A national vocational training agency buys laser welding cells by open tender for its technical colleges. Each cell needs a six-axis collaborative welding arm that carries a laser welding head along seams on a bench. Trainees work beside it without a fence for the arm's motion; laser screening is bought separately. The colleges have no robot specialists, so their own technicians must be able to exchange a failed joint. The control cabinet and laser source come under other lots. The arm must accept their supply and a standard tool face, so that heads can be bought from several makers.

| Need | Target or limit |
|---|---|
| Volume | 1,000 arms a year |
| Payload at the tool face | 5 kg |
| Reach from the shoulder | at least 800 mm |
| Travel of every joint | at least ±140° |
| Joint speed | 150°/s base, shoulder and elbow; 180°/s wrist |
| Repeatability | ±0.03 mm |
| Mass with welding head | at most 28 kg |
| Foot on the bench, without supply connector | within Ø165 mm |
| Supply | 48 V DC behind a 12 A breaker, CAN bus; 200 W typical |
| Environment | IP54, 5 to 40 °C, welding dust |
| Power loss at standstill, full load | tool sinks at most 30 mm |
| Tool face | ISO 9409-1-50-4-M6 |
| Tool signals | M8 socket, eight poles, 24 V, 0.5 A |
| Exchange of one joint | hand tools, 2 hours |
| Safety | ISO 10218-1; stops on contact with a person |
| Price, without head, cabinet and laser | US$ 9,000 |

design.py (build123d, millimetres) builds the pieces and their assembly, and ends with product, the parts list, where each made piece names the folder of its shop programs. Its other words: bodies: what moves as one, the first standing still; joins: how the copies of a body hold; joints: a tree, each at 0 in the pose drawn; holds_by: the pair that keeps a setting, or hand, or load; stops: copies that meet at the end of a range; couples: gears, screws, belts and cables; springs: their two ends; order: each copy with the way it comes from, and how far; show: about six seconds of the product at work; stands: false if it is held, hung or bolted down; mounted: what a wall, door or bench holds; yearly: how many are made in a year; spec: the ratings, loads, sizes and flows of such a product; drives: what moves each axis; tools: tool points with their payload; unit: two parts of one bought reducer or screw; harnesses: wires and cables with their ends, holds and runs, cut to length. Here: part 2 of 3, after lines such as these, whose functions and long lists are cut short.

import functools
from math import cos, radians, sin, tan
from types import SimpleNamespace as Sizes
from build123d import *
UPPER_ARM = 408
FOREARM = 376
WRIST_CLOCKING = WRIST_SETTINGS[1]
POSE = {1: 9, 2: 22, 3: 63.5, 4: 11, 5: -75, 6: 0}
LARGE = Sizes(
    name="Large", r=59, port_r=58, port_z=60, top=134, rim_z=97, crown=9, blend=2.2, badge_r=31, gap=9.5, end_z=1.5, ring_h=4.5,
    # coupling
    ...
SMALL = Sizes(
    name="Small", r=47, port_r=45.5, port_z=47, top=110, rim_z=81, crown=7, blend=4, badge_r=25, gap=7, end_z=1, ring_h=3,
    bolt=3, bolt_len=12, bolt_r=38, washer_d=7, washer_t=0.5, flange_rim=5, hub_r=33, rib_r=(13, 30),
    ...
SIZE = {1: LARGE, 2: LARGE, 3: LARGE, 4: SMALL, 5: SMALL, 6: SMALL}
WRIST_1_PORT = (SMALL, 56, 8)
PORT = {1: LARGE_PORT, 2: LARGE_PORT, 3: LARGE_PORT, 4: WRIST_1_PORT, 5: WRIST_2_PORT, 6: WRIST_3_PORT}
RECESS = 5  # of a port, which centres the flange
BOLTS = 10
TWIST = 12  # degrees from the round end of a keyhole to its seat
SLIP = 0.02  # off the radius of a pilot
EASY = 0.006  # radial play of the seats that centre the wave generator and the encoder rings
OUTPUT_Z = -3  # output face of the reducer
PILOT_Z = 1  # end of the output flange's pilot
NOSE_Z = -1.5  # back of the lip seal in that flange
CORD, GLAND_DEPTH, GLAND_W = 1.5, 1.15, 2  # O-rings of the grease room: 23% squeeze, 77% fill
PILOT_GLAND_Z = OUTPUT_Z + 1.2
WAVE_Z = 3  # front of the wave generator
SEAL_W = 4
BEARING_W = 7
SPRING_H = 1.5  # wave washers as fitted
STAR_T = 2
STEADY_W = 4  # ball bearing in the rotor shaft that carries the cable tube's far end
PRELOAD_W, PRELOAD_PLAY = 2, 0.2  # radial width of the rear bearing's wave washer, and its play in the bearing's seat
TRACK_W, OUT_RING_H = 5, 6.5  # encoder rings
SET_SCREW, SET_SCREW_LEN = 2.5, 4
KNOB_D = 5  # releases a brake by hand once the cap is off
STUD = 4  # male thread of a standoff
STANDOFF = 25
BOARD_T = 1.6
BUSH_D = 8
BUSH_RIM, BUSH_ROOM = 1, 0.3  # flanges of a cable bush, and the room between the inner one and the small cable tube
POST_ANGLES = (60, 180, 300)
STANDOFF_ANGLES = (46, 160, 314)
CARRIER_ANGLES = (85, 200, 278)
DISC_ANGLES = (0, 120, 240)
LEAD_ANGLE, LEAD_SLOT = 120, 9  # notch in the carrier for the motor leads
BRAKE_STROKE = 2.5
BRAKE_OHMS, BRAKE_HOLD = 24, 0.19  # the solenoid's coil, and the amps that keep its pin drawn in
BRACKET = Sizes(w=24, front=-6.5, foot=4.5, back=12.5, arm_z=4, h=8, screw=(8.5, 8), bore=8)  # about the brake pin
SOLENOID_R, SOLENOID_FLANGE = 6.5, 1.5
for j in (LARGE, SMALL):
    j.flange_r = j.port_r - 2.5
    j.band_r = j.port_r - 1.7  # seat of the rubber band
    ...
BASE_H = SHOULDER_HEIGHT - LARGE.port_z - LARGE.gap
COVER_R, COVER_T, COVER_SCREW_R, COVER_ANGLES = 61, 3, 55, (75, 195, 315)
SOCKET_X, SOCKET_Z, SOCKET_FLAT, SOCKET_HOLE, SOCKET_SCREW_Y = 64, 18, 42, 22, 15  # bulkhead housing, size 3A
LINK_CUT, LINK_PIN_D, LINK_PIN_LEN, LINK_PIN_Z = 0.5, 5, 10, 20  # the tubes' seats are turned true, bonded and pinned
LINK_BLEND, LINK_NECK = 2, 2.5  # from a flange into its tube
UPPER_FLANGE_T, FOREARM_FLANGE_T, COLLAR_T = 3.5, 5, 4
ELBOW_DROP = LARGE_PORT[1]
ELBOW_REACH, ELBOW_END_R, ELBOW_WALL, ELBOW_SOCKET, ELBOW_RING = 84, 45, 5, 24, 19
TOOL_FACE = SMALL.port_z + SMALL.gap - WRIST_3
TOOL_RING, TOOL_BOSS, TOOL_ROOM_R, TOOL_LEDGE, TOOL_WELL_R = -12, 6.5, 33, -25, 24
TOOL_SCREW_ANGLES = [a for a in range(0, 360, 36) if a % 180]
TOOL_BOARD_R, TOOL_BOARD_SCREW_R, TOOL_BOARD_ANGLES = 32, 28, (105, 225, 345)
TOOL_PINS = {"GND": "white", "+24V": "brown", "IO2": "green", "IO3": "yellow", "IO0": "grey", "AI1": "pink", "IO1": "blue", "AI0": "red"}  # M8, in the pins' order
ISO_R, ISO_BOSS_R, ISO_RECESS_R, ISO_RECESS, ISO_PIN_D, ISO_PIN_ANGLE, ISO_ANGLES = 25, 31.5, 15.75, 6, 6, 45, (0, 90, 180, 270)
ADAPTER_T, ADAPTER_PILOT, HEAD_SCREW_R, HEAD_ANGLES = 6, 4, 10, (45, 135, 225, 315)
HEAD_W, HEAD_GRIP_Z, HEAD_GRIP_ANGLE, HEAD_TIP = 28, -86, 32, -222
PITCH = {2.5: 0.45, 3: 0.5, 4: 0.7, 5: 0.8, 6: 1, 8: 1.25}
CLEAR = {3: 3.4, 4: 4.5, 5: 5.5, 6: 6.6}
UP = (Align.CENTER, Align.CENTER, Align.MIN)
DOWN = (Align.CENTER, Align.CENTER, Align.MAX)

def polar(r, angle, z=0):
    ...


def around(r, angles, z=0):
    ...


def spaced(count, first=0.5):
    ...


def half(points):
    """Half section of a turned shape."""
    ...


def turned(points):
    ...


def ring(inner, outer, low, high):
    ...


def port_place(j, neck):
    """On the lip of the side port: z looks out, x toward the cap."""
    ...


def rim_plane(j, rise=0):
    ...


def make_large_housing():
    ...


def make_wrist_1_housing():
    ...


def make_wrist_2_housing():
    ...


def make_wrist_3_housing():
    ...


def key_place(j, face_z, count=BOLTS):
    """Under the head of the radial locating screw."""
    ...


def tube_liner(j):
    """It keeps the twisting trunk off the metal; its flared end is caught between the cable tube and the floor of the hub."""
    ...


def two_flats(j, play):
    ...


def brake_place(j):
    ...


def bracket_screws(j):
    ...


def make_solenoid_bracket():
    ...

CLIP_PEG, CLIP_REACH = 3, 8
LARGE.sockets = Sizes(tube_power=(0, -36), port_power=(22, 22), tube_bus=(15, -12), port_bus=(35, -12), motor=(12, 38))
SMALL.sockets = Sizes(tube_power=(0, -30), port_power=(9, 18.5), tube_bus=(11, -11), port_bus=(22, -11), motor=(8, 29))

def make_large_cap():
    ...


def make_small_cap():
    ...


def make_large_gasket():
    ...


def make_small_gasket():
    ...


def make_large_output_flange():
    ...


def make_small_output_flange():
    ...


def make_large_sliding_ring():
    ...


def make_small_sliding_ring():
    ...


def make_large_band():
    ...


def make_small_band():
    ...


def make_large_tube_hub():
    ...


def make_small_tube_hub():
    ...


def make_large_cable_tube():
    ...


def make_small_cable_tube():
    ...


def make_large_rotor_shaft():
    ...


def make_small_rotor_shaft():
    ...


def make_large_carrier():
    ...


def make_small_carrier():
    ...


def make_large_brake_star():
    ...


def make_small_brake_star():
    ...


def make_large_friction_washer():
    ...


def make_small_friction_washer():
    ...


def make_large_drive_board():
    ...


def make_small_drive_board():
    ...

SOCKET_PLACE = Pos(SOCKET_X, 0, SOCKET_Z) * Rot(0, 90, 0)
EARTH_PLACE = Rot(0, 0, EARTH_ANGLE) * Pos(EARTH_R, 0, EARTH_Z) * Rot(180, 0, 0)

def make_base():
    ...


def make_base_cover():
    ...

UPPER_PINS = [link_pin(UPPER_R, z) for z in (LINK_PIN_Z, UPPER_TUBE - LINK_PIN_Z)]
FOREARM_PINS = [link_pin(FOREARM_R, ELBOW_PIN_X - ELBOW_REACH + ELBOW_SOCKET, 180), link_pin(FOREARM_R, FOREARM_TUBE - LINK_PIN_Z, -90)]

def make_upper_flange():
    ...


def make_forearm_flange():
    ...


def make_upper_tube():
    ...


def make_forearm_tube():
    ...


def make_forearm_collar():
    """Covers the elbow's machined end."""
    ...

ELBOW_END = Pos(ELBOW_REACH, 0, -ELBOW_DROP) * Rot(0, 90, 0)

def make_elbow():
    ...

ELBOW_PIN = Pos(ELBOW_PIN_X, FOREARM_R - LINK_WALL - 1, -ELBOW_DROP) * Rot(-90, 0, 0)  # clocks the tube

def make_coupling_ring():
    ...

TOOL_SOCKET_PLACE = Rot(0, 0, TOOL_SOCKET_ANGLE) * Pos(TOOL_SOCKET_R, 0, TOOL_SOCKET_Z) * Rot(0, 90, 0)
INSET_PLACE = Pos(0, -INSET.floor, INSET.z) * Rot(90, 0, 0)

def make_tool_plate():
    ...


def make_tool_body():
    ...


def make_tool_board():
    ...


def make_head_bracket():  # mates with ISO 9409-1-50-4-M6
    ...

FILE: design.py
# ---------------------------------------------------------------- bought: reducers and motors
def circular_spline(j):
    with BuildPart() as spline:
        revolve(half([(j.pilot_r, OUTPUT_Z, 0.5), (j.spline_r, OUTPUT_Z, 0.3), (j.spline_r, j.spline_top), (j.teeth_r + 0.3, j.spline_top),
                      (j.teeth_r + 0.3, PILOT_Z + 0.5), (j.pilot_r, PILOT_Z + 0.5)]), Axis.Z)
        with Locations(*around(j.out_screw_r, spaced(j.out_screws))):
            Hole(j.gear_screw / 2)
    return spline.part


def flexspline(j):
    brim, skin = j.brim_r, j.brim_z + 1.2
    with BuildPart() as hat:
        revolve(half([(j.teeth_r - 0.7, WAVE_Z - 1), (j.teeth_r, WAVE_Z - 1), (j.teeth_r, skin, 0.5), (brim, skin), (brim, j.brim_z), (j.gear_r - EASY, j.brim_z),
                      (j.gear_r - EASY, j.gear_seat, 0.4), (brim, j.gear_seat), (brim, skin + 0.6), (j.teeth_r - 0.7, skin + 0.6, 0.9)]), Axis.Z)
        with Locations(*around(j.gear_screw_r, spaced(j.gear_screws), j.gear_seat)):
            Hole(CLEAR[j.gear_screw] / 2)
    return hat.part


def roller_outer_ring(j):
    bore, mid = j.spline_r + 1.8, (j.race_z + j.brim_z) / 2 - 0.5
    with BuildPart() as race:
        revolve(half([(bore, j.race_z), (j.gear_r - EASY, j.race_z), (j.gear_r - EASY, j.brim_z), (bore, j.brim_z), (bore, mid + 2.5), (bore + 2.5, mid), (bore, mid - 2.5)]), Axis.Z)
        with Locations(*around(j.gear_screw_r, spaced(j.gear_screws), j.brim_z)):
            Hole(CLEAR[j.gear_screw] / 2)
    return race.part


def roller_inner_ring(j):
    rim, mid = j.spline_r + 1.5, (j.race_z + j.brim_z) / 2 - 0.5
    return turned([(j.teeth_r + 1.5, j.spline_top), (rim, j.spline_top), (rim, mid - 2.75), (rim + 2.75, mid), (rim, mid + 2.75), (rim, j.brim_z - 0.5), (j.teeth_r + 1.5, j.brim_z - 0.5)])


def wave_generator(j):
    rim = j.teeth_r - 0.75
    with BuildPart() as cam:
        revolve(half([(0, WAVE_Z), (rim - 4, WAVE_Z), (rim - 4, WAVE_Z + 1), (rim - 1, WAVE_Z + 1), (rim - 1, WAVE_Z), (rim, WAVE_Z), (rim, j.spline_top),
                      (j.drive_r + 0.3, j.spline_top), (j.drive_r, j.spline_top - 0.3), (0, j.spline_top - 0.3)]), Axis.Z)
        extrude(two_flats(j, 0), amount=j.spline_top, mode=Mode.SUBTRACT)
    return cam.part


def stator(j):
    with BuildPart() as stack:
        add(ring(j.air_r, j.stator_r - SLIP, j.stack_z, j.stack_z + j.stack))
        with Locations((0, 0, j.stack_z)), PolarLocations(j.air_r, 18):
            Box(2.4, 1.2, j.stack, align=UP, mode=Mode.SUBTRACT)
    return stack.part


def windings(j):
    with BuildPart() as coils:
        for root, way in ((j.stack_z, -1), (j.stack_z + j.stack, 1)):
            end = root + way * j.coil_h
            revolve(half([(j.air_r + 1.3, root), (j.coil_r, root), (j.coil_r, end, 1.2), (j.air_r + 1.3, end, 1.2)]), Axis.Z)
    return coils.part


def magnet_rotor(j):
    with BuildPart() as rotor:
        add(ring(j.rotor_r, j.air_r - 0.6, j.stack_z - 1.5, j.stack_z + j.stack + 1.5))
        with Locations((0, 0, j.stack_z - 2)), PolarLocations(j.air_r - 0.6, 16):
            Box(3, 0.5, j.stack + 4, align=UP, mode=Mode.SUBTRACT)
    return rotor.part


def ball_track(r, width, ball):
    return [(r, 0), (r, width / 2 - ball), (r + ball, width / 2), (r, width / 2 + ball), (r, width)]


def bearing_inner(bore, outer, width):
    return turned([(bore, 0, 0.04 * width), *ball_track(bore + (outer - bore) / 3, width, (outer - bore) / 4), (bore, width, 0.04 * width)])


def bearing_outer(bore, outer, width):
    return turned([(outer, 0, 0.04 * width), *ball_track(bore + (outer - bore) / 3 + 0.05, width, (outer - bore) / 4), (outer, width, 0.04 * width)])


def lip_seal(shaft_r, outer):
    lip, rim = shaft_r - 0.2, outer + 0.1  # as sold: under the shaft's size, and over the bore's
    return turned([(lip, 0.8), (shaft_r + 1, 0.8), (shaft_r + 1.4, 3), (outer - 0.9, 3), (outer - 0.9, 0), (rim, 0, 0.3), (rim, SEAL_W, 0.3), (shaft_r + 0.6, SEAL_W), (lip, 1.4)])


def o_ring(outer):
    with BuildPart() as seal:
        Torus(outer - CORD / 2, CORD / 2)
    return seal.part


def wave_washer(inner, outer):
    return ring(inner, outer, 0, SPRING_H)  # the room that its waves take when fitted


def preload_washer(j):
    """It bears on the narrow face of the outer ring of a 61806 or 61804, outside the seal. Pressed solid, it is the rotor's rear stop."""
    outer = j.bearing_r - PRELOAD_PLAY
    return wave_washer(outer - PRELOAD_W, outer)


def circlip(j):
    with BuildPart() as clip:
        add(ring(j.groove_r, j.groove_r + j.clip_w, 0, j.clip_t))
        with Locations((j.groove_r, 0)):
            Box(10, 4, 10, mode=Mode.SUBTRACT)
    return clip.part


def ring_screws(j):
    """Tips of the set screws, with z outward on the open side of the rim: on the shaft's flat, and on the cable tube."""
    return [Pos(-r, 0, z) * Rot(0, -90, 0) for r, z in ((j.flats / 2, j.wheel_z + 2.2), (j.ring_seat_r, j.track_z - OUT_RING_H + 2.2))]


def motor_encoder_ring(j):
    inner, outer, hub = j.track_r[1] - TRACK_W / 2, j.track_r[1] + TRACK_W / 2, j.tail_z + 0.5
    own, other = ring_screws(j)
    with BuildPart() as wheel:
        revolve(half([(j.tail_r, j.wheel_z, 0.1), (j.tail_r + SET_SCREW_LEN, j.wheel_z), (j.tail_r + SET_SCREW_LEN, hub - 2), (outer, hub - 2), (outer, j.track_z),
                      (inner, j.track_z), (inner, hub), (j.tail_r, hub)]), Axis.Z)
        with Locations(own):
            Cylinder(SET_SCREW / 2, outer, align=UP, mode=Mode.SUBTRACT)
        with Locations(other):  # for the key to the output ring's screw; on both sides, for balance
            Cylinder(1.6, 4 * outer, mode=Mode.SUBTRACT)
    return wheel.part


def output_encoder_ring(j):
    with BuildPart() as wheel:
        add(ring(j.ring_seat_r + EASY, j.track_r[0] + TRACK_W / 2, j.track_z - OUT_RING_H, j.track_z))
        with Locations(ring_screws(j)[1] * Pos(0, 0, -1)):
            Cylinder(SET_SCREW / 2, j.track_r[0], align=UP, mode=Mode.SUBTRACT)
    return wheel.part


def reader_spots(j):
    """Two readers face each other across the output ring, so that run-out and a shift of the board cancel. The motor's reader gives the fine angle."""
    return {"OUT_A": -j.track_r[0], "MOTOR": -j.track_r[1], "OUT_B": j.track_r[0]}


def make_encoder_reader():
    with BuildPart() as chip:
        Box(4, 4, 1, align=DOWN)
    return chip.part


SOLENOID_TOP, ARMATURE_TOP, SPRING_SEAT, STEM_R, KNOB_Z = 21, 17, 12.5, 1, STANDOFF + 8


def make_brake_solenoid():
    """Its spigot takes the pin's load in the bracket's bore. The bracket's two screws hold its flange, so that the leads always face their socket."""
    b, spigot = BRACKET, BRACKET.bore / 2 - SLIP
    with BuildPart() as solenoid:
        with BuildSketch(Plane.XY.offset(b.h)):
            with Locations(((b.front + b.back) / 2, 0)):
                RectangleRounded(b.back - b.front + 1, b.w, 3)
            with Locations((b.screw[0], b.screw[1]), (b.screw[0], -b.screw[1])):
                Circle(CLEAR[3] / 2, mode=Mode.SUBTRACT)
            Circle(spigot, mode=Mode.SUBTRACT)
        extrude(amount=SOLENOID_FLANGE)
        revolve(half([(2.03, b.arm_z), (spigot, b.arm_z, 0.4), (spigot, b.h), (SOLENOID_R, b.h), (SOLENOID_R, SOLENOID_TOP, 0.5), (STEM_R + 0.05, SOLENOID_TOP),
                      (STEM_R + 0.05, ARMATURE_TOP + 2), (1.6, ARMATURE_TOP + 2), (1.6, ARMATURE_TOP), (3.05, ARMATURE_TOP), (3.05, 11 - BRAKE_STROKE), (2.03, 11 - BRAKE_STROKE)]), Axis.Z)
    return solenoid.part


def make_brake_pin():
    """Its stem is guided in the solenoid's top, and ends in a knob above the drive board."""
    return turned([(0, 3.5), (2, 3.5, 0.3), (2, 11), (3, 11), (3, ARMATURE_TOP), (1.6, ARMATURE_TOP), (1.6, SPRING_SEAT), (STEM_R, SPRING_SEAT),
                   (STEM_R, KNOB_Z), (KNOB_D / 2, KNOB_Z, 0.3), (KNOB_D / 2, KNOB_Z + 4, 0.8), (0, KNOB_Z + 4)])


def make_brake_spring():
    return ring(1.2, 1.5, SPRING_SEAT, ARMATURE_TOP + 2)


# ---------------------------------------------------------------- bought: fasteners and fittings
def screw(standard, d, length):
    with BuildPart() as bolt:
        if standard == "ISO10642":
            revolve(half([(0, 0), (1.12 * d, 0), (d / 2, -0.62 * d), (d / 2, -length, 0.1 * d), (0, -length)]), Axis.Z)
        else:
            revolve(half([(0, 0), (d / 2, 0), (d / 2, -length, 0.12 * d), (0, -length)]), Axis.Z)
        if standard == "ISO4017":
            flats, high = {3: (5.5, 2), 5: (8, 3.5)}[d]
            with BuildSketch():
                RegularPolygon(flats / 2, 6, major_radius=False)
            extrude(amount=high)
        else:
            top = d if standard == "ISO4762" else 0
            if top:
                head = {2.5: 4.5, 3: 5.5, 4: 7, 5: 8.5}[d] / 2
                revolve(half([(0, 0), (head, 0), (head, d, 0.1 * d), (0, d)]), Axis.Z)
            with BuildSketch(Plane.XY.offset(top)):
                RegularPolygon((0.4 if top else 0.33) * d, 6, major_radius=False)
            extrude(amount=-(0.55 if top else 0.44) * d, mode=Mode.SUBTRACT)
    return bolt.part


def coupling_screw(j):
    """Its hardened, captive washer bridges the keyhole's slot: 160 MPa at 6.5 kN (small: 100 at 2.2), and ten hold 480 N m (125) by friction."""
    with BuildPart() as bolt:
        with Locations((0, 0, j.washer_t)):
            add(screw("ISO4017", j.bolt, j.bolt_len))
        Cylinder(j.washer_d / 2, j.washer_t, align=UP)
    return bolt.part


def make_set_screw():
    with BuildPart() as grub:
        revolve(half([(0, 0), (SET_SCREW / 2, 0), (SET_SCREW / 2, -SET_SCREW_LEN, 0.3), (0, -SET_SCREW_LEN)]), Axis.Z)
        with BuildSketch():
            RegularPolygon(0.65, 6, major_radius=False)
        extrude(amount=-1.5, mode=Mode.SUBTRACT)
    return grub.part


def dowel(d, length):
    return turned([(0, 0), (d / 2, 0, 0.1 * d), (d / 2, length, 0.1 * d), (0, length)])


def standoff(length):
    with BuildPart() as post:
        with BuildSketch():
            RegularPolygon(2.5, 6, major_radius=False)
        extrude(amount=length)
        Cylinder(1.5, STUD, align=DOWN)
        with Locations((0, 0, length)):
            Hole(1.5, 7)
    return post.part


def cable_bush(j):
    bore, neck = j.bundle / 2, BUSH_D / 2
    return turned([(bore, -BUSH_RIM, 0.4), (neck + 0.7, -BUSH_RIM), (neck + 0.7, 0), (neck, 0), (neck, BOARD_T), (neck + 0.7, BOARD_T),
                   (neck + 0.7, BOARD_T + BUSH_RIM), (bore, BOARD_T + BUSH_RIM, 0.4)])


def cable_clip(j):
    """Snapped into the board by its split peg; its eye hangs over the board's edge."""
    with BuildPart() as clip:
        with BuildSketch():
            Circle(j.bundle / 2 + 1)
            with Locations((-CLIP_REACH / 2, 0)):
                SlotCenterToCenter(CLIP_REACH, 4.6)
            Circle(j.bundle / 2, mode=Mode.SUBTRACT)
        extrude(amount=2)
        with Locations((-CLIP_REACH, 0)):
            peg = CLIP_PEG / 2 - SLIP
            add(turned([(0, 0), (peg, 0), (peg, -BOARD_T), (peg + 0.35, -BOARD_T), (peg - 0.3, -BOARD_T - 2), (0, -BOARD_T - 2)]))
            Box(1, 4.5, 4, align=DOWN, mode=Mode.SUBTRACT)
    return clip.part


def make_base_socket():
    with BuildPart() as socket:
        with BuildSketch():
            RectangleRounded(28, 40, 4)
        extrude(amount=4)
        with BuildSketch():
            RectangleRounded(25, 24, 3)
        extrude(amount=22)
        Cylinder(SOCKET_HOLE / 2 - 0.5, 10, align=DOWN)
        with Locations((0, 0, 22)):
            Box(20, 20, 12, align=DOWN, mode=Mode.SUBTRACT)
        with Locations((0, SOCKET_SCREW_Y, 4), (0, -SOCKET_SCREW_Y, 4)):
            Hole(CLEAR[3] / 2, 4)
    return socket.part


def make_base_plug():
    with BuildPart() as plug:
        with BuildSketch(Plane.XY.offset(22)):
            RectangleRounded(23, 32, 3)
        extrude(amount=48)
        chamfer(plug.faces().sort_by(Axis.Z)[-1].edges(), 1.5)
        with BuildSketch(Plane.XY.offset(22)):
            RectangleRounded(27, 35, 3)
        extrude(amount=7)
        with Locations((0, 0, 22)):
            Box(20, 20, 11, align=DOWN)
        with Locations((-1.5, 0, 34)):  # locking lever with its thumb tab
            Box(28, 37, 5)
        with Locations(Pos(-16.5, 0, 41) * Rot(0, -15, 0)):
            Box(1.5, 20, 14)
        with Locations(Pos(0, -16, 56) * Rot(90, 0, 0)) as gland:
            Cylinder(9, 16, align=UP)
            with Locations((0, 0, 16)):  # bend relief
                Cone(7.5, 5, 18, align=UP)
        with BuildSketch(Plane(gland.locations[0]).offset(3)):
            RegularPolygon(10, 6, major_radius=False, rotation=30)
        extrude(amount=8)
    return plug.part


def make_tool_socket():
    return turned([(0, -8), (4, -8), (4, 0), (5.5, 0), (5.5, 2), (4, 2), (4, 9), (2.8, 9), (2.8, 4), (0, 4)])


def make_socket_cap():
    with BuildPart() as lid:
        revolve(half([(4, 2), (5.5, 2), (5.5, 12, 0.8), (0, 12), (0, 10), (4, 10)]), Axis.Z)
        with Locations((0, 0, 3.5)), PolarLocations(5.6, 18):
            Box(0.8, 0.7, 9, align=UP, mode=Mode.SUBTRACT)
    return lid.part


# ---------------------------------------------------------------- bought: welding head, with its back face at z = 0
HEAD_GRIP = Pos(0, 0, HEAD_GRIP_Z) * Rot(0, 90 - HEAD_GRIP_ANGLE, 0)


def make_head_body():
    with BuildPart() as head:
        with BuildSketch():  # housing of the wobble motor
            RectangleRounded(HEAD_W, HEAD_W, 2)
        extrude(amount=-70)
        with BuildSketch(Plane.XZ):  # mirror and lens block
            Polygon((-15, -66), (-17, -84), (-15, -134), (-11, -146), (13, -146), (20, -136), (22, -100), (34, -84), (16, -58), align=None)
        extrude(amount=HEAD_W / 2 + 1.5, both=True)
        with BuildSketch(Plane(HEAD_GRIP)):  # collimator
            RectangleRounded(32, HEAD_W + 1, 6)
        extrude(amount=108)
        with Locations((26, 0, -114)):  # window drawer
            Box(16, 24, 34)
        with Locations((-19, 8, -131)):  # lug for a wire feeder
            Box(16, 10, 3)
        with Locations(HEAD_GRIP):  # water and gas fittings
            with Locations((19, 0, 62)):
                Box(8, 20, 44)
            with Locations((21, 6, 84), (21, -6, 84)):
                Cylinder(3, 42, align=UP)
                with Locations((0, 0, 20), (0, 0, 34)):
                    Cylinder(4.2, 6, align=UP)
            with Locations((27, 0, 30)):
                Cylinder(4.5, 36, align=UP)
                with Locations((0, 0, 26)):
                    Cylinder(5.5, 8, align=UP)
        with Locations(*around(HEAD_SCREW_R, HEAD_ANGLES)):
            Hole(2, 9)
        for side in (1, -1):  # sunk screws of the side covers
            with Locations(Plane.XZ.offset(side * (HEAD_W / 2 + 1.5))), Locations((8, -72), (-10, -74), (6, -116), (-10, -104), (-10, -122)):
                Cylinder(2, 3, mode=Mode.SUBTRACT)
        with BuildSketch(Plane(HEAD_GRIP).offset(38)):  # seam between block and collimator
            RectangleRounded(33, HEAD_W + 2, 6)
            RectangleRounded(30.5, HEAD_W - 0.5, 5, mode=Mode.SUBTRACT)
        extrude(amount=1, mode=Mode.SUBTRACT)
        with Locations(HEAD_GRIP * Pos(0, 0, 102) * Rot(90, 0, 0)), Locations((0, 0, HEAD_W / 2), (0, 0, -HEAD_W / 2)):  # set screws of the fibre port
            Cylinder(1.5, 3, mode=Mode.SUBTRACT)
        with Locations(Plane.YZ.offset(34)), Locations((7, -103), (7, -126), (-7, -103), (-7, -126)):  # screws of the window drawer
            Cylinder(2, 3, mode=Mode.SUBTRACT)
    return head.part


def make_fibre_port():
    return turned([(0, 108), (15, 108), (15, 128), (16.5, 128), (16.5, 138), (15.5, 138), (15.5, 141), (18, 141, 1), (18, 156, 2), (14, 156), (14, 162, 1), (9, 162), (9, 150), (0, 150)])


def make_port_plug():
    return turned([(0, 150), (9, 150), (9, 161), (0, 161)])


def make_nozzle_tube():
    return turned([(0, -146), (10, -146), (10, -153), (12.5, -153, 1), (12.5, -158), (11.5, -158), (11.5, -159.5), (12.5, -159.5), (12.5, -168, 2), (7, -168), (5.5, -173), (4.8, -198), (2.5, -198), (2.5, -150), (0, -150)])


def make_nozzle_tip():
    return turned([(2.5, -198), (4.6, -198), (4, -208), (2, HEAD_TIP), (1.2, HEAD_TIP)])


# ---------------------------------------------------------------- where everything stands
FLIP = Rot(180, 0, 0)
AT_BASE = Rot(0, 0, 180 - POSE[1])
MODULE, OUTPUT = {}, {}  # the frame of each housing, and of its output flange


def port_of(n):
    return MODULE[n] * port_place(*PORT[n][:2])


def module_on(n, lip):
    """The module whose port has this frame."""
    return lip * port_place(*PORT[n][:2]).inverse()


def lip_under(n):
    """The lip of the port that joint n's output is coupled to."""
    return OUTPUT[n] * Pos(0, 0, -SIZE[n].gap)


OUTPUT[1] = AT_BASE * Pos(0, 0, BASE_H + LARGE.gap)
MODULE[1] = OUTPUT[1] * Rot(0, 0, POSE[1] - 90)
OUTPUT[2] = port_of(1) * Pos(0, 0, LARGE.gap)
MODULE[2] = OUTPUT[2] * Rot(0, 0, POSE[2])
MODULE[3] = MODULE[2] * Pos(UPPER_ARM, 0, 0) * Rot(0, 0, 180)
OUTPUT[3] = MODULE[3] * Rot(0, 0, 180 + POSE[3])
AT_ELBOW = lip_under(3)
AT_FOREARM = AT_ELBOW * ELBOW_END * Pos(0, 0, -ELBOW_SOCKET) * Rot(0, 0, -90)
MODULE[4] = AT_ELBOW * Pos(FOREARM, 0, -ELBOW_DROP) * Rot(WRIST_CLOCKING, 0, 0) * Rot(0, 0, 180) * Pos(0, 0, -SMALL.port_z)
OUTPUT[4] = MODULE[4] * Rot(0, 0, POSE[4])
MODULE[5] = module_on(5, lip_under(4))
OUTPUT[5] = MODULE[5] * Rot(0, 0, POSE[5])
MODULE[6] = module_on(6, lip_under(5))
OUTPUT[6] = MODULE[6] * Rot(0, 0, POSE[6])
AT_TOOL = lip_under(6)
AT_FACE = AT_TOOL * Pos(0, 0, TOOL_FACE)
AT_HEAD = AT_FACE * Pos(0, 0, -ADAPTER_T)

LINKS = ["base", "shoulder", "upper arm", "forearm", "wrist 1", "wrist 2", "tool"]
HOUSING = {1: "Large housing", 2: "Large housing", 3: "Large housing", 4: "Wrist 1 housing", 5: "Wrist 2 housing", 6: "Wrist 3 housing"}
PLACES, BODIES, JOINS, ORDER = {}, {link: [] for link in LINKS}, [], []


def point(frame, *at):
    return [round(v, 4) for v in (frame * Pos(*at)).position]


def way(frame, *along):
    return [round(v, 7) for v in (frame * Pos(*along)).position - frame.position]


def copy(piece, body, frame):
    """Enters one more copy of a piece, and gives its name."""
    PLACES.setdefault(piece, []).append(frame)
    name = f"{piece}-{len(PLACES[piece])}"
    BODIES.setdefault(body, []).append(name)
    return name


def pattern(piece, body, frame, spots, turn=Rot(0, 0, 0)):
    return [copy(piece, body, frame * Pos(*spot) * turn) for spot in spots]


def put(names, frame=None, side=1, travel=140):
    """A step of the assembly, coming along the frame's z."""
    step = {"put": [names] if isinstance(names, str) else names}
    return step if frame is None else {**step, "from": way(frame, 0, 0, side), "travel": travel}


def put_sideways(names, frame, angles, side=1):
    """Screws that come in from the side, over their holes, and then go down."""
    return [{"put": [name], "path": [way(frame, 0, 0, 20 * side), way(frame, *polar(200, angle))]} for name, angle in zip(names, angles)]


def group(name, steps, *how):
    return [{"group": name, "steps": steps}, put("@" + name, *how)]

def build_module(n):
    """Places the pieces of joint n, and gives their names with the steps that build the module."""
    j, at, out = SIZE[n], MODULE[n], OUTPUT[n]
    case, driven = (LINKS[n], LINKS[n - 1]) if n < 3 else (LINKS[n - 1], LINKS[n])
    rotor, pin, brake = f"J{n} rotor", f"J{n} brake pin", at * brake_place(j)
    clip_size = LARGE if n <= 4 else SMALL  # the thick wires run as far as J4's board

    def own(piece, body, z=0, frame=at):
        return copy(f"{j.name} {piece}", body, frame * Pos(0, 0, z))

    m = Sizes(case=case, driven=driven, housing=copy(HOUSING[n], case, at), stator=own("stator", case), coils=own("windings", case),
              magnets=own("magnet rotor", rotor), wave=own("wave generator", rotor), flex=own("flexspline", case), carrier=own("carrier", case),
              board=own("drive board", case, j.board_z), bush=own("cable bush", case, j.board_z), out_bush=own("cable bush", driven, j.face_z + 0.2, out),
              clip=copy(f"{clip_size.name} cable clip", case, at * Pos(j.clip_x, 0, j.board_z + BOARD_T)), solenoid=copy("Brake solenoid", case, brake),
              pin=copy("Brake pin", pin, brake), spring=copy("Brake spring", case, brake), cap=own("cap", case),
              spline=own("circular spline", driven, 0, out), band=own("band", driven, 0, out), star=own("brake star", f"J{n} star", j.star_z),
              washers=[own("friction washer", rotor, z) for z in (j.deck, j.star_z + STAR_T)],
              standoffs=pattern("Board standoff", case, at, around(j.fix_r - 1, STANDOFF_ANGLES, j.deck)))
    shaft, seal = own("rotor shaft", rotor), own("lip seal", case, j.gear_seat + 0.5)
    front, rear = ([own("bearing inner ring", rotor, z), own("bearing outer ring", case, z)] for z in (j.front_z, j.rear_z))
    reducer = [m.flex, m.wave, own("roller outer ring", case), own("roller inner ring", driven, 0, out), m.spline]
    flange, nose_seal = own("output flange", driven, 0, out), own("nose seal", driven, 0, out * Pos(0, 0, NOSE_Z) * FLIP)
    seat_ring, pilot_ring = own("seat O-ring", case, j.gear_seat + GLAND_DEPTH / 2), own("pilot O-ring", driven, PILOT_GLAND_Z + GLAND_W / 2, out)
    hub, tube = own("tube hub", driven, 0, out), own("cable tube", driven, 0, out)
    liners = [own("tube liner", driven, 0, out)] if j is LARGE else []
    slider = own("sliding ring", driven, 0, out)
    steady = [own("steady outer ring", rotor, j.tail_z - STEADY_W), own("steady inner ring", driven, j.tail_z - STEADY_W)]
    wheel, out_wheel = own("motor encoder ring", rotor), own("output encoder ring", driven)
    grubs = [put(copy("Set screw", body, at * tip * Pos(0, 0, SET_SCREW_LEN)), at * tip, 1, 30) for body, tip in zip((rotor, driven), ring_screws(j))]
    readers = pattern("Encoder reader", case, at, [(x, 0, j.board_z) for x in reader_spots(j).values()])
    holes = spaced(j.gear_screws)
    JOINS.extend([[m.stator, m.housing, "glue"], [m.magnets, shaft, "glue"], [seal, m.housing, "press"], [nose_seal, flange, "press"],
                  [front[0], shaft, "press"], [rear[0], shaft, "press"], [steady[0], shaft, "press"], [tube, hub, "glue"],
                  [m.clip, m.board, "snap"], *([reader, m.board, "solder"] for reader in readers)])
    JOINS.append([m.band, slider, "press"])  # it holds by its own stretch
    m.steps = [
        put(m.housing), put(seal, at, -1), put([m.stator, m.coils], at),
        *group(f"J{n} rotor set", [put(shaft), put(steady, at), put(m.magnets, at), put(front, at, -1), put(rear, at)], at),
        put(own("preload washer", case, j.rear_z + BEARING_W), at), put(m.carrier, at),
        put(pattern("Screw M4x12", case, at, around(j.fix_r, CARRIER_ANGLES, j.deck)), at),
        put(seat_ring, at, -1), put(reducer, at, -1),
        put(pattern(f"Screw M{j.gear_screw}x{j.gear_screw_len}", case, at, around(j.gear_screw_r, holes, j.race_z), FLIP), at, -1),
        put(own("circlip", rotor, WAVE_Z - j.clip_t), at, -1), put(slider, at, -1),
        *group(f"J{n} flange set", [put(flange), put(nose_seal, at), put(pilot_ring, at)], at, -1),
        put(pattern(f"Screw M{j.gear_screw}x{j.out_screw_len}", driven, out, around(j.out_screw_r, spaced(j.out_screws), j.face_z + j.gear_screw + 0.5), FLIP), at, -1),
        *group(f"J{n} tube set", [put(hub), put(m.out_bush, at, -1), *(put(liner, at) for liner in liners), put(tube, at)], at, -1),
        put(pattern("Countersunk screw M3x8", driven, out, around(j.disc_screw_r, DISC_ANGLES, j.face_z + 0.2), FLIP), at, -1),
        put(m.washers[0], at), put(m.star, at), put(m.washers[1], at),
        put(own("brake washer", rotor, j.clip_z - SPRING_H), at), put(own("circlip", rotor, j.clip_z), at),
        put(wheel, at), grubs[0], put(out_wheel, at), grubs[1], put(copy("Solenoid bracket", case, brake), at),
        put([m.solenoid, m.pin, m.spring], at),
        put([copy("Screw M3x14", case, at * spot * Pos(0, 0, BRACKET.h + SOLENOID_FLANGE)) for spot in bracket_screws(j)], at),
        put(m.standoffs, at),
        put(pattern(f"{j.name} cap post", case, at, around(j.post_r, POST_ANGLES, j.deck)), at),
        *group(f"J{n} board set", [put(m.board), put(readers, at, -1), put(m.bush, at), put(m.clip, at)], at),
        put(pattern("Screw M3x6", case, at, around(j.fix_r - 1, STANDOFF_ANGLES, j.board_z + BOARD_T)), at)]
    m.closing = [put(own("gasket", case, 0, at * rim_plane(j).location), at, 1, 70), put(m.cap, at, 1, 70),
                 put(pattern("Cap screw", case, at, around(j.post_r, POST_ANGLES, j.top + 2.5 - j.cap_boss)), at, 1, 20)]
    return m


def coupling_screws(n):
    """They stand in the port before the keyholes of joint n's flange pass over them."""
    j = SIZE[n]
    return put(pattern(f"{j.name} coupling screw", JOINT[n].driven, OUTPUT[n], around(j.bolt_r, spaced(BOLTS), j.face_z + j.flange_rim)), OUTPUT[n], 1, 30)


def locating_screw(body, frame):
    return put(copy("Locating screw", body, frame), frame, 1, 12)


def twist_on(n, name, steps):
    """Couples a group to joint n's flange, or joint n to the port that it stands on."""
    side, frame = 1 if n < 3 else -1, OUTPUT[n]
    built, step = group(name, steps, frame, side, 40)
    step["turn"] = {"at": point(frame, 0, 0, 0), "axis": way(frame, 0, 0, 1), "angle": -side * TWIST}
    # The band waits on the port's neck while an open spanner tightens the screws through the gap, and is then stretched over the ring
    seal = {"put": [JOINT[n].band], "in_place": "opened"}
    return [built, step, locating_screw(JOINT[n].driven, frame * key_place(SIZE[n], SIZE[n].face_z)), seal]


def base_steps():
    socket = AT_BASE * SOCKET_PLACE
    return [put(copy("Base", "base", AT_BASE)), put(copy("Base socket", "base", socket), socket),
            put(pattern("Screw M3x10", "base", socket, [(0, SOCKET_SCREW_Y, 4), (0, -SOCKET_SCREW_Y, 4)]), socket),
            put(copy("Earth screw", "base", AT_BASE * EARTH_PLACE * Pos(0, 0, 0.8)), AT_BASE, -1)]


def cover_steps():
    """The base stays open until its wires have been fed up through J1."""
    return [put(copy("Base cover", "base", AT_BASE * Pos(0, 0, 0.3)), AT_BASE, -1),
            put(pattern("Countersunk screw M3x8", "base", AT_BASE, around(COVER_SCREW_R, COVER_ANGLES, 0.3), FLIP), AT_BASE, -1)]


def pinned(body, flange, tube, frame):
    """The etched seats are bonded with epoxy; a flush dowel clocks and keeps the flange."""
    pin = copy("Link dowel", body, frame)
    JOINS.extend([[flange, tube, "glue"], [pin, flange, "press"]])
    return put(pin, frame, -1, 20)


def upper_arm_steps():
    low, high = port_of(2), port_of(3)
    flanges = [copy("Upper flange", "upper arm", port) for port in (low, high)]
    tube = copy("Upper tube", "upper arm", low * Pos(0, 0, UPPER_FLANGE_T + LINK_NECK))
    pins = [pinned("upper arm", flange, tube, low * Pos(0, 0, UPPER_FLANGE_T + LINK_NECK) * pin) for flange, pin in zip(flanges, UPPER_PINS)]
    bolted = [[*put_sideways(pattern("Screw M5x16", "upper arm", port, around(LARGE.bolt_r, spaced(BOLTS), UPPER_FLANGE_T)), port, spaced(BOLTS)),
               locating_screw("upper arm", port * key_place(LARGE, -RECESS))] for port in (low, high)]
    return [*group("upper link", [put(flanges[0]), put(tube, low), put(flanges[1], low), *pins], low), *bolted[0], *group("J3", JOINT[3].steps, low), *bolted[1]]


def forearm_steps():
    port, pin_at, holes = port_of(4), AT_ELBOW * ELBOW_PIN, spaced(WRIST_1_PORT[2])
    elbow, tube = copy("Elbow", "forearm", AT_ELBOW), copy("Forearm tube", "forearm", AT_FOREARM)
    flange, pin = copy("Forearm flange", "forearm", port * Rot(0, 0, WRIST_CLOCKING)), copy("Elbow dowel", "forearm", pin_at)
    collar = copy("Forearm collar", "forearm", AT_ELBOW * ELBOW_END)
    JOINS.extend([[tube, elbow, "glue"], [collar, elbow, "glue"], [pin, elbow, "press"]])
    return [*twist_on(3, "fore link", [put(elbow), put(tube, AT_FOREARM), put(pin, pin_at), put(collar, AT_FOREARM, 1, 260), put(flange, AT_FOREARM),
                                       pinned("forearm", flange, tube, AT_FOREARM * FOREARM_PINS[1]), coupling_screws(3)]),
            *group("J4", JOINT[4].steps, AT_FOREARM),
            *put_sideways(pattern("Flange screw M4x16", "forearm", port, around(SMALL.bolt_r, holes, FOREARM_FLANGE_T)), port, holes),
            locating_screw("forearm", port * key_place(SMALL, -RECESS, len(holes)))]


def tool_steps():
    socket = AT_TOOL * TOOL_SOCKET_PLACE
    body, plate = copy("Tool body", "tool", AT_TOOL), copy("Tool plate", "tool", AT_TOOL * INSET_PLACE)
    JOINS.append([plate, body, "glue"])
    return twist_on(6, "tool end", [
        put(body), put(plate, AT_TOOL * INSET_PLACE), put(copy("Tool board", "tool", AT_TOOL * Pos(0, 0, TOOL_LEDGE)), AT_TOOL),
        put(pattern("Screw M3x6", "tool", AT_TOOL, around(TOOL_BOARD_SCREW_R, TOOL_BOARD_ANGLES, TOOL_LEDGE + BOARD_T)), AT_TOOL),
        put(copy("Tool socket", "tool", socket), socket), put(copy("Socket cap", "tool", socket), socket), put(copy("Coupling ring", "tool", AT_TOOL), AT_TOOL),
        put(pattern("Countersunk screw M3x12", "tool", AT_TOOL, around(SMALL.bolt_r, TOOL_SCREW_ANGLES, -RECESS)), AT_TOOL), coupling_screws(6)])


def head_steps():
    grip = AT_HEAD * HEAD_GRIP
    head = [copy(piece, "tool", frame) for piece, frame in (("Head body", AT_HEAD), ("Fibre port", grip), ("Port plug", grip), ("Nozzle tube", AT_HEAD), ("Nozzle tip", AT_HEAD))]
    bracket, pin = copy("Head bracket", "tool", AT_FACE), copy("Tool dowel", "tool", AT_FACE * Pos(*polar(ISO_R, ISO_PIN_ANGLE, -ADAPTER_T)))
    JOINS.append([pin, bracket, "press"])
    screws = pattern("Screw M4x12", "tool", AT_FACE, around(HEAD_SCREW_R, HEAD_ANGLES, ADAPTER_PILOT - 4.5))
    return [*group("welding head", [put(bracket), put(pin, AT_FACE), put(head, AT_FACE, -1), put(screws, AT_FACE)], AT_FACE, -1),
            *put_sideways(pattern("Countersunk screw M6x12", "tool", AT_HEAD, around(ISO_R, ISO_ANGLES), FLIP), AT_HEAD, [a + 45 for a in ISO_ANGLES], -1)]


JOINT = {n: build_module(n) for n in SIZE}
# The caps' screws go in dry, with 0.25 N m, as thread locker cracks ABS. Every other screw and standoff goes in with medium thread locker.
ORDER += [*base_steps(), coupling_screws(1), *twist_on(1, "J1", JOINT[1].steps), *cover_steps(), coupling_screws(2), *twist_on(2, "J2", JOINT[2].steps),
          *upper_arm_steps(), *forearm_steps(), *twist_on(4, "J5", [*JOINT[5].steps, coupling_screws(4)]),
          *twist_on(5, "J6", [*JOINT[6].steps, coupling_screws(5)]), *tool_steps(), *(step for m in JOINT.values() for step in m.closing), *head_steps(),
          put(copy("Base plug", "base", AT_BASE * SOCKET_PLACE), AT_BASE * SOCKET_PLACE)]

# ---------------------------------------------------------------- wiring
# 48 V, 4 A typical, comes from the cabinet to the base socket with the CAN pair; both run from board to board to the tool end.
# The cabinet's breaker passes 12 A without end and 25 A for 2 s, and the controller plans its moves within that. It protects the AWG16 trunk,
# which passes unfused over the large boards to J4. Each small board sends the bus on through 6.3 A, for the wrist's AWG20.
# Every board takes its own power from the bus through its own fuse: 12 A large, 5 A small, 1 A at the tool. A 58 V suppressor on each drive board takes spikes off its 100 V parts and 80 V cans.
# The cabinet pre-charges the boards' 1.3 mF. Its braking chopper holds the bus under 54 V; it lies on the arm's side of the two stop contactors, so it is never cut off.
# Stop button: the drives brake for 0.5 s at most, then the safety relay opens both contactors, whose break contacts put 3 ohms across the arm's bus.
# Each drive board makes 12 V, 1 A for gate drivers and brake, and from it, by a second converter, 3.3 V for controller, CAN and the three encoder readers soldered under it.
# A bus that is cut off from the cabinet either sinks or, while the arm lowers or brakes, rises. Under 41.6 V the 12 V converter locks out; over 58.9 V a comparator
# latches the bridge off and the brake on. Both act without the controller, and an undriven motor feeds back 40.6 V at most. As the second channel each controller
# drops its brake when the cabinet's CAN cycle is missing for 10 ms. The springs then push the pins into the stars, and these slip to a stop.
# Motor: three-phase bridge, socket J5, 12 A large and 2.5 A small, 17 and 5 A for seconds. Brake: low-side switch, socket J6, 0.5 A for 0.1 s to pull in, then pulsed at 40% for 0.19 A.
# The tool board makes 24 V, 0.8 A for the M8 socket, and ends the bus with 120 ohms. The welding head has its own fibre, hoses and lead.
TOWARD_TUBE, TOWARD_PORT = ("J1", "J3"), ("J2", "J4")


def grip(copy_name, frame, *at):
    return {"by": copy_name, "at": point(frame, *at), "along": way(frame, 0, 0, 1)}


def board_ends(n, refs, out):
    return {f"power {n}": {"board": JOINT[n].board, "ref": refs[0], "out": way(MODULE[n], *out)}, f"bus {n}": {"board": JOINT[n].board, "ref": refs[1]}}


def through_tube(n):
    """From the output flange along the axis, where the wires twist, to the board."""
    j, m, at = SIZE[n], JOINT[n], MODULE[n]
    power, bus, top = f"power {n}", f"bus {n}", j.board_z + BOARD_T
    return Sizes(ends=board_ends(n, TOWARD_TUBE, (0, 1, 0)), pins=[f"{power}.1", f"{power}.2", f"{bus}.1", f"{bus}.2"], way=[f"flange {n}"], plus=j.wires.tube_net,
                 holds={f"flange {n}": grip(m.out_bush, OUTPUT[n], 0, 0, j.face_z + 0.2 + BOARD_T / 2), f"bush {n}": grip(m.bush, at, 0, 0, top - BOARD_T / 2)},
                 runs=[{"via": [f"flange {n}", j.wires.tube, f"bush {n}"], "cover": "twisted"}, [f"bush {n}", j.wires.tube_power, point(at, 0, -7, top + 11), power],
                       {"via": [f"bush {n}", j.wires.tube_bus, bus], "cover": "twisted"}])


def through_port(n):
    """From the board over its edge, down the wire way and out of the port."""
    j, at, clip = SIZE[n], MODULE[n], f"clip {n}"
    power, bus, top = f"power {n}", f"bus {n}", j.board_z + BOARD_T
    return Sizes(ends=board_ends(n, TOWARD_PORT, (1, 0, 0)), pins=[f"{power}.1", f"{power}.2", f"{bus}.1", f"{bus}.2"], plus="+48V",
                 way=[clip, point(at, j.duct_x - 1, 0, j.port_z + j.rib_r[0])], holds={clip: grip(JOINT[n].clip, at, j.clip_x, 0, top + 1)},
                 runs=[[clip, j.wires.port_power, point(at, j.clip_x - 2, 6, top + 11), power], {"via": [clip, j.wires.port_bus, bus], "cover": "twisted"}])


def bus_section(name, after, gauge, amps, first, length, second, *led):
    """The CAN pair is twisted from plug to plug, and laid up with the two power wires. All are fine-stranded torsion wire with a thin PTFE wall."""
    plus = first.plus if first.plus == second.plus else f"{first.plus}>{second.plus}"
    colours = ((plus, f"AWG{gauge} red", amps), ("GND", f"AWG{gauge} black", amps), ("CANH", "AWG26 white", 0.05), ("CANL", "AWG26 blue", 0.05))
    between = [{"via": [first.way[0], length, *first.way[1:], *led, *second.way[::-1]], "cover": "twisted"}] if length else []
    return {"name": name, "after": after, "ends": first.ends | second.ends, "holds": first.holds | second.holds, "runs": [*first.runs, *between, *second.runs],
            "wires": [[net, a, b, f"{size} PTFE flex", load] for (net, size, load), a, b in zip(colours, first.pins, second.pins)]}


def base_end():
    socket = AT_BASE * SOCKET_PLACE
    pins = {str(k + 1): point(socket, *spot) for k, spot in enumerate(around(3, spaced(4), -10))}
    return Sizes(ends={"inlet": {"on": "Base socket-1", "by": "lead", "at": point(socket, 0, 0, -10), "out": way(socket, 0, 0, -1), "pins": pins}},
                 pins=[f"inlet.{pin}" for pin in pins], way=["inlet"], plus="+48V", holds={}, runs=[])


def tool_end():
    """Long enough to be plugged in before the tool end is coupled."""
    return Sizes(ends={"tool power": {"board": "Tool board-1", "ref": "J1"}, "tool bus": {"board": "Tool board-1", "ref": "J2"}},
                 pins=["tool power.1", "tool power.2", "tool bus.1", "tool bus.2"], way=[], plus="+48V", holds={},
                 runs=[["flange 6", 58, point(AT_TOOL, 9, -9, -15), point(AT_TOOL, 0, -15, -17), "tool power"], {"via": ["flange 6", 60, point(AT_TOOL, 12, 12, -13), point(AT_TOOL, -3, 9, -13), "tool bus"], "cover": "twisted"}])


def earth_lead():
    socket, stud = AT_BASE * SOCKET_PLACE, AT_BASE * EARTH_PLACE
    return {"name": "Earth", "after": "Earth screw-1",
            "ends": {"inlet": {"on": "Base socket-1", "by": "lead", "at": point(socket, 0, 7, -10), "out": way(socket, 0, 0, -1)},
                     "stud": {"on": "Earth screw-1", "by": "ring M4", "at": point(stud, 0, 0, 0), "out": way(stud, -1, 0, 0), "row": way(stud, 0, 0, 1)}},
            "runs": [["inlet", 60, "stud"]], "wires": [["PE", "inlet.1", "stud.1", "AWG16 green-yellow silicone"]]}


def motor_leads(n):
    """Stuck down in the carrier's notch, clear of the star. They are plugged in with the board held above the housing; their loop is then tied to a standoff."""
    j, m, notch = SIZE[n], JOINT[n], MODULE[n] * Rot(0, 0, LEAD_ANGLE)
    beside = MODULE[n] * Rot(0, 0, STANDOFF_ANGLES[1]) * Pos(j.fix_r - 1, -j.wires.tie, j.deck + STANDOFF / 2)
    holds = {"notch": {"by": "glue", "on": m.housing, "at": point(notch, *j.wires.notch), "along": way(notch, *j.wires.notch_way)},
             "tie": {"tie": m.standoffs[1], "at": point(beside, 0, 0, 0), "along": way(beside, 0, 0, 1), "after": f"@J{n} board set"}}
    run = ["coils", j.wires.leads[0], "notch", j.wires.leads[1], "tie", j.wires.leads[2], "bridge"]
    return {"name": f"J{n} motor", "after": m.coils, "holds": holds, "runs": [run],
            "ends": {"coils": {"on": m.coils, "by": "lead", "at": point(notch, j.wires.lead_r, 0, j.stack_z + j.stack + j.coil_h), "out": way(notch, *j.wires.lead_way), "row": way(notch, 0, 1, 0)},
                     "bridge": {"board": m.board, "ref": "J5", "after": f"@J{n} board set"}},
            "wires": [[phase, f"coils.{k}", f"bridge.{k}", f"AWG{j.wires.gauge} {colour} silicone", j.wires.amps]
                      for k, (phase, colour) in enumerate(zip("UVW", ("yellow", "red", "black")), 1)]}


def brake_leads(n):
    m, brake = JOINT[n], MODULE[n] * brake_place(SIZE[n])
    return {"name": f"J{n} brake", "after": f"@J{n} board set",
            "ends": {"coil": {"on": m.solenoid, "by": "lead", "at": point(brake, 0, -SOLENOID_R, BRACKET.h + SOLENOID_FLANGE + 1.5), "out": way(brake, 0, -1, 0), "row": way(brake, 1, 0, 0)},
                     "switch": {"board": m.board, "ref": "J6"}},
            "runs": [["coil", 19, "switch"]],
            "wires": [["+12V", "coil.1", "switch.1", "AWG28 red flex", BRAKE_HOLD], ["BRAKE", "coil.2", "switch.2", "AWG28 black flex", BRAKE_HOLD]]}


def tool_leads():
    socket = AT_TOOL * TOOL_SOCKET_PLACE
    pins = {str(k + 1): point(socket, *spot) for k, spot in enumerate(around(1.7, spaced(len(TOOL_PINS)), -8))}
    return {"name": "Tool socket", "after": "Tool socket-1",
            "ends": {"socket": {"on": "Tool socket-1", "by": "lead", "at": point(socket, 0, 0, -8), "out": way(socket, 0, 0, -1), "pins": pins},
                     "board": {"board": "Tool board-1", "ref": "J3", "fitted_in_place": True}},
            "runs": [["socket", 33, "board"]],
            "wires": [[net, f"socket.{k}", f"board.{k}", f"AWG28 {colour} flex", 0.8 if k < 3 else 0.1] for k, (net, colour) in enumerate(TOOL_PINS.items(), 1)]}


# free lengths of the wires within a module; they run straight through the tube, and between its bushes twist 1470 degrees a metre of the 1710 that they bear (small: 1770 of 2550)
LARGE.wires = Sizes(tube=121, tube_power=40, tube_bus=30, port_power=42, port_bus=29, tube_net="+48V",
                    gauge=16, amps=12, leads=(11, 46, 45), lead_r=36.5, lead_way=(2, 0, 3), notch=(42.6, 0, 81), notch_way=(2, 0, 3), tie=6)
SMALL.wires = Sizes(tube=100, tube_power=32, tube_bus=26, port_power=36, port_bus=26, tube_net="+48V_ON",
                    gauge=22, amps=2.5, leads=(10, 32, 29), lead_r=20.5, lead_way=(0, 0, 1), notch=(27.5, 0, 59.3), notch_way=(1, 0, 0), tie=4.7)
# A bus section is threaded, and its split bushes are closed, while the next link is offered up; it is listed after that step
HARNESSES = [
    bus_section("Base bus", "@J1", 16, 12, base_end(), 85, through_tube(1)),
    bus_section("Shoulder bus", "@J2", 16, 12, through_port(1), 60, through_tube(2)),
    bus_section("Upper arm bus", "@J3", 16, 12, through_port(2), 390, through_port(3)),
    bus_section("Forearm bus", "@J4", 16, 6, through_tube(3), 420, through_port(4), point(AT_ELBOW, 20, 0, -48), point(AT_FOREARM, 0, 0, 20)),
    bus_section("Wrist 1 bus", "@J5", 20, 4, through_tube(4), 65, through_port(5)),
    bus_section("Wrist 2 bus", "@J6", 20, 2.5, through_tube(5), 47, through_port(6)),
    bus_section("Tool bus", "@J6", 20, 0.5, through_tube(6), None, tool_end()),
    *(leads(n) for n in JOINT for leads in (motor_leads, brake_leads)), tool_leads(), earth_lead()]

SEAM = [(-17.8, 5.5, 3.9, -11.3, 15.7, 108.6), (-8.4, 0.7, 11.5, -17.1, 15, 103.1), (1.5, -2.1, 15.9, -21.8, 14.4, 96.3), (11.6, -2.7, 17.3, -25.6, 14.1, 88.7),
        (21.4, -5.7, 24.3, -44.8, 18.3, 46.2), (28.3, -0.4, 18.3, -50.5, 30.5, -0.5), (27, 8.2, 3.6, -33.1, 42.6, -55.5), (19.4, 17.6, -16.2, 4.2, 43.4, -121.1),
        (12.7, 14.5, -10.2, -4.2, 44.5, -108.1), (5.5, 13.8, -8.1, -10.3, 44.9, -96.1), (-2.2, 15.2, -9.8, -13.9, 45, -85.7)]


def go(angles, seconds, **how):
    return {"move": {f"J{n}": angle for n, angle in zip(JOINT, angles)}, "seconds": seconds, **how}


SHOW = [go((-40, -15, 5, 20, 10, 60), 0.8), go(SEAM[0], 0.7), *(go(angles, 0.38, steady=True) for angles in SEAM[1:]), go([0] * 6, 0.9),
        {"move": {f"J{n} brake": BRAKE_STROKE for n in JOINT}, "seconds": 0.2}]


def copies(piece, shape):
    return [place * shape for place in PLACES[piece]]


if __name__ == "__main__":
    assembly = Compound(children=[
        *copies("Base", make_base()),  # Base
        *copies("Base cover", make_base_cover()),  # Base cover
        *copies("Large housing", make_large_housing()),  # Large housing
        *copies("Wrist 1 housing", make_wrist_1_housing()),  # Wrist 1 housing
        *copies("Wrist 2 housing", make_wrist_2_housing()),  # Wrist 2 housing
        *copies("Wrist 3 housing", make_wrist_3_housing()),  # Wrist 3 housing
        *copies("Upper tube", make_upper_tube()),  # Upper tube
        *copies("Upper flange", make_upper_flange()),  # Upper flange
        *copies("Elbow", make_elbow()),  # Elbow
        *copies("Forearm tube", make_forearm_tube()),  # Forearm tube
        *copies("Forearm flange", make_forearm_flange()),  # Forearm flange
        *copies("Forearm collar", make_forearm_collar()),  # Forearm collar
        *copies("Solenoid bracket", make_solenoid_bracket()),  # Solenoid bracket
        *copies("Coupling ring", make_coupling_ring()),  # Coupling ring
        *copies("Tool body", make_tool_body()),  # Tool body
        *copies("Tool plate", make_tool_plate()),  # Tool plate
        *copies("Tool board", make_tool_board()),  # Tool board
        *copies("Head bracket", make_head_bracket()),  # Head bracket
        *copies("Large cap", make_large_cap()),  # Large cap
        *copies("Large gasket", make_large_gasket()),  # Large gasket
        *copies("Large output flange", make_large_output_flange()),  # Large output flange
        *copies("Large sliding ring", make_large_sliding_ring()),  # Large sliding ring
        *copies("Large band", make_large_band()),  # Large band
        *copies("Large tube hub", make_large_tube_hub()),  # Large tube hub
        *copies("Large cable tube", make_large_cable_tube()),  # Large cable tube
        *copies("Large rotor shaft", make_large_rotor_shaft()),  # Large rotor shaft
        *copies("Large carrier", make_large_carrier()),  # Large carrier
        *copies("Large brake star", make_large_brake_star()),  # Large brake star
        *copies("Large friction washer", make_large_friction_washer()),  # Large friction washer
        *copies("Large drive board", make_large_drive_board()),  # Large drive board
        *copies("Large circular spline", circular_spline(LARGE)),  # Large circular spline
        *copies("Large flexspline", flexspline(LARGE)),  # Large flexspline
        *copies("Large roller outer ring", roller_outer_ring(LARGE)),  # Large roller outer ring
        *copies("Large roller inner ring", roller_inner_ring(LARGE)),  # Large roller inner ring
        *copies("Large wave generator", wave_generator(LARGE)),  # Large wave generator
        *copies("Large stator", stator(LARGE)),  # Large stator
        *copies("Large windings", windings(LARGE)),  # Large windings
        *copies("Large magnet rotor", magnet_rotor(LARGE)),  # Large magnet rotor
        *copies("Large circlip", circlip(LARGE)),  # Large circlip
        *copies("Large motor encoder ring", motor_encoder_ring(LARGE)),  # Large motor encoder ring
        *copies("Large output encoder ring", output_encoder_ring(LARGE)),  # Large output encoder ring
        *copies("Large tube liner", tube_liner(LARGE)),  # Large tube liner
        *copies("Large cable bush", cable_bush(LARGE)),  # Large cable bush
        *copies("Large cable clip", cable_clip(LARGE)),  # Large cable clip
        *copies("Large steady inner ring", bearing_inner(LARGE.journal_r, LARGE.steady_r, STEADY_W)),  # Large steady inner ring
        *copies("Large steady outer ring", bearing_outer(LARGE.journal_r, LARGE.steady_r, STEADY_W)),  # Large steady outer ring
        *copies("Large bearing inner ring", bearing_inner(LARGE.shaft_r, LARGE.bearing_r, BEARING_W)),  # Large bearing inner ring
        *copies("Large bearing outer ring", bearing_outer(LARGE.shaft_r, LARGE.bearing_r, BEARING_W)),  # Large bearing outer ring
        *copies("Large lip seal", lip_seal(LARGE.shaft_r, LARGE.seal_r)),  # Large lip seal
        *copies("Large nose seal", lip_seal(LARGE.nose_r, LARGE.nose_seal_r)),  # Large nose seal
        *copies("Large seat O-ring", o_ring(LARGE.gland_r)),  # Large seat O-ring
        *copies("Large pilot O-ring", o_ring(LARGE.pilot_r)),  # Large pilot O-ring
        *copies("Large preload washer", preload_washer(LARGE)),  # Large preload washer
        *copies("Large brake washer", wave_washer(LARGE.drive_r + 0.1, LARGE.drive_r + 3)),  # Large brake washer
        *copies("Large cap post", standoff(LARGE.post)),  # Large cap post
        *copies("Large coupling screw", coupling_screw(LARGE)),  # Large coupling screw
        *copies("Small cap", make_small_cap()),  # Small cap
        *copies("Small gasket", make_small_gasket()),  # Small gasket
        *copies("Small output flange", make_small_output_flange()),  # Small output flange
        *copies("Small sliding ring", make_small_sliding_ring()),  # Small sliding ring
        *copies("Small band", make_small_band()),  # Small band
        *copies("Small tube hub", make_small_tube_hub()),  # Small tube hub
        *copies("Small cable tube", make_small_cable_tube()),  # Small cable tube
        *copies("Small rotor shaft", make_small_rotor_shaft()),  # Small rotor shaft
        *copies("Small carrier", make_small_carrier()),  # Small carrier
        *copies("Small brake star", make_small_brake_star()),  # Small brake star
        *copies("Small friction washer", make_small_friction_washer()),  # Small friction washer
        *copies("Small drive board", make_small_drive_board()),  # Small drive board
        *copies("Small circular spline", circular_spline(SMALL)),  # Small circular spline
        *copies("Small flexspline", flexspline(SMALL)),  # Small flexspline
        *copies("Small roller outer ring", roller_outer_ring(SMALL)),  # Small roller outer ring
        *copies("Small roller inner ring", roller_inner_ring(SMALL)),  # Small roller inner ring
        *copies("Small wave generator", wave_generator(SMALL)),  # Small wave generator
        *copies("Small stator", stator(SMALL)),  # Small stator
        *copies("Small windings", windings(SMALL)),  # Small windings
        *copies("Small magnet rotor", magnet_rotor(SMALL)),  # Small magnet rotor
        *copies("Small circlip", circlip(SMALL)),  # Small circlip
        *copies("Small motor encoder ring", motor_encoder_ring(SMALL)),  # Small motor encoder ring
        *copies("Small output encoder ring", output_encoder_ring(SMALL)),  # Small output encoder ring
        *copies("Small cable bush", cable_bush(SMALL)),  # Small cable bush
        *copies("Small cable clip", cable_clip(SMALL)),  # Small cable clip
        *copies("Small steady inner ring", bearing_inner(SMALL.journal_r, SMALL.steady_r, STEADY_W)),  # Small steady inner ring
        *copies("Small steady outer ring", bearing_outer(SMALL.journal_r, SMALL.steady_r, STEADY_W)),  # Small steady outer ring
        *copies("Small bearing inner ring", bearing_inner(SMALL.shaft_r, SMALL.bearing_r, BEARING_W)),  # Small bearing inner ring
        *copies("Small bearing outer ring", bearing_outer(SMALL.shaft_r, SMALL.bearing_r, BEARING_W)),  # Small bearing outer ring
        *copies("Small lip seal", lip_seal(SMALL.shaft_r, SMALL.seal_r)),  # Small lip seal
        *copies("Small nose seal", lip_seal(SMALL.nose_r, SMALL.nose_seal_r)),  # Small nose seal
        *copies("Small seat O-ring", o_ring(SMALL.gland_r)),  # Small seat O-ring
        *copies("Small pilot O-ring", o_ring(SMALL.pilot_r)),  # Small pilot O-ring
        *copies("Small preload washer", preload_washer(SMALL)),  # Small preload washer
        *copies("Small brake washer", wave_washer(SMALL.drive_r + 0.1, SMALL.drive_r + 3)),  # Small brake washer
        *copies("Small cap post", standoff(SMALL.post)),  # Small cap post
        *copies("Small coupling screw", coupling_screw(SMALL)),  # Small coupling screw
        *copies("Brake solenoid", make_brake_solenoid()),  # Brake solenoid
        *copies("Brake pin", make_brake_pin()),  # Brake pin
        *copies("Brake spring", make_brake_spring()),  # Brake spring
        *copies("Encoder reader", make_encoder_reader()),  # Encoder reader
        *copies("Base socket", make_base_socket()),  # Base socket
        *copies("Base plug", make_base_plug()),  # Base plug
        *copies("Tool socket", make_tool_socket()),  # Tool socket
        *copies("Socket cap", make_socket_cap()),  # Socket cap
        *copies("Head body", make_head_body()),  # Head body
        *copies("Fibre port", make_fibre_port()),  # Fibre port

        *copies("Port plug", make_port_plug()),  # Port plug
        *copies("Nozzle tube", make_nozzle_tube()),  # Nozzle tube
        *copies("Nozzle tip", make_nozzle_tip()),  # Nozzle tip
        *copies("Board standoff", standoff(STANDOFF)),  # Board standoff
        *copies("Screw M3x6", screw("ISO4762", 3, 6)),  # Screw M3x6
        *copies("Screw M3x10", screw("ISO4762", 3, 10)),  # Screw M3x10
        *copies("Screw M3x12", screw("ISO4762", 3, 12)),  # Screw M3x12
        *copies("Screw M3x14", screw("ISO4762", 3, 14)),  # Screw M3x14
        *copies("Screw M3x16", screw("ISO4762", 3, 16)),  # Screw M3x16
        *copies("Screw M4x12", screw("ISO4762", 4, 12)),  # Screw M4x12
        *copies("Screw M4x16", screw("ISO4762", 4, 16)),  # Screw M4x16
        *copies("Screw M4x25", screw("ISO4762", 4, 25)),  # Screw M4x25
        *copies("Screw M5x16", screw("ISO4762", 5, 16)),  # Screw M5x16
        *copies("Countersunk screw M3x8", screw("ISO10642", 3, 8)),  # Countersunk screw M3x8
        *copies("Countersunk screw M3x12", screw("ISO10642", 3, 12)),  # Countersunk screw M3x12
        *copies("Countersunk screw M6x12", screw("ISO10642", 6, 12)),  # Countersunk screw M6x12
        *copies("Flange screw M4x16", screw("ISO4762", 4, 16)),  # Flange screw M4x16
        *copies("Cap screw", screw("ISO4762", 3, 8)),  # Cap screw
        *copies("Locating screw", screw("ISO4762", 2.5, 5)),  # Locating screw
        *copies("Set screw", make_set_screw()),  # Set screw
        *copies("Earth screw", screw("ISO4762", 4, 8)),  # Earth screw
        *copies("Link dowel", dowel(LINK_PIN_D, LINK_PIN_LEN)),  # Link dowel
        *copies("Elbow dowel", dowel(LINK_PIN_D, 20)),  # Elbow dowel
        *copies("Tool dowel", dowel(ISO_PIN_D, 12)),  # Tool dowel
    ])


# ---------------------------------------------------------------- product
def made(name, material, finish, **more):
    return {name: {"folder": name.lower().replace(" ", "_"), "material": material, "finish": finish, **more}}


def bought(name, what, material, finish, grams, **more):
    return {name: {"bought": what, "material": material, "finish": finish, "grams": grams, **more}}


def thread(d, spot, length, male=False, pitch=None):
    x, y, z = spot
    return {"male": male, "d": d, "pitch": pitch or PITCH[d], "from": [x, y, z], "to": [x, y, z + length]}


def ring_thread(tip, outer):
    return {"male": False, "d": SET_SCREW, "pitch": PITCH[SET_SCREW], "from": point(tip, 0, 0, 0), "to": [-outer, 0, tip.position.Z]}


def post(name, length):
    return bought(name, f"hexagon standoff M3 x {length}, male and female", "brass", "nickel", round(0.17 * length, 1),
                  threads=[thread(3, (0, 0, 0), -STUD, True), thread(3, (0, 0, length), -7)])


ALLOY, CASTING, ORANGE, BLACK = "aluminium 6061-T6", "aluminium A356", "#f99a24 paint", "#1c1c1e paint"
LARGE.reducer = "strain wave reducer with sealed crossed roller bearing, high-torque hollow hat unit 25, 100 to 1, 140 N m average, 207 N m peak, 369 N m momentary"
SMALL.reducer = "strain wave reducer with sealed crossed roller bearing, high-torque hollow hat unit 14, 100 to 1, 14 N m average, 36 N m peak"
LARGE.motor = "frameless torque motor 85 x 23, bore 51, 48 V, 15 A, 2.4 N m, 6.5 N m peak, 2850 rpm"
SMALL.motor = "frameless torque motor 50 x 8, bore 26, 48 V, 2.5 A, 0.25 N m, 0.7 N m peak, 4500 rpm"
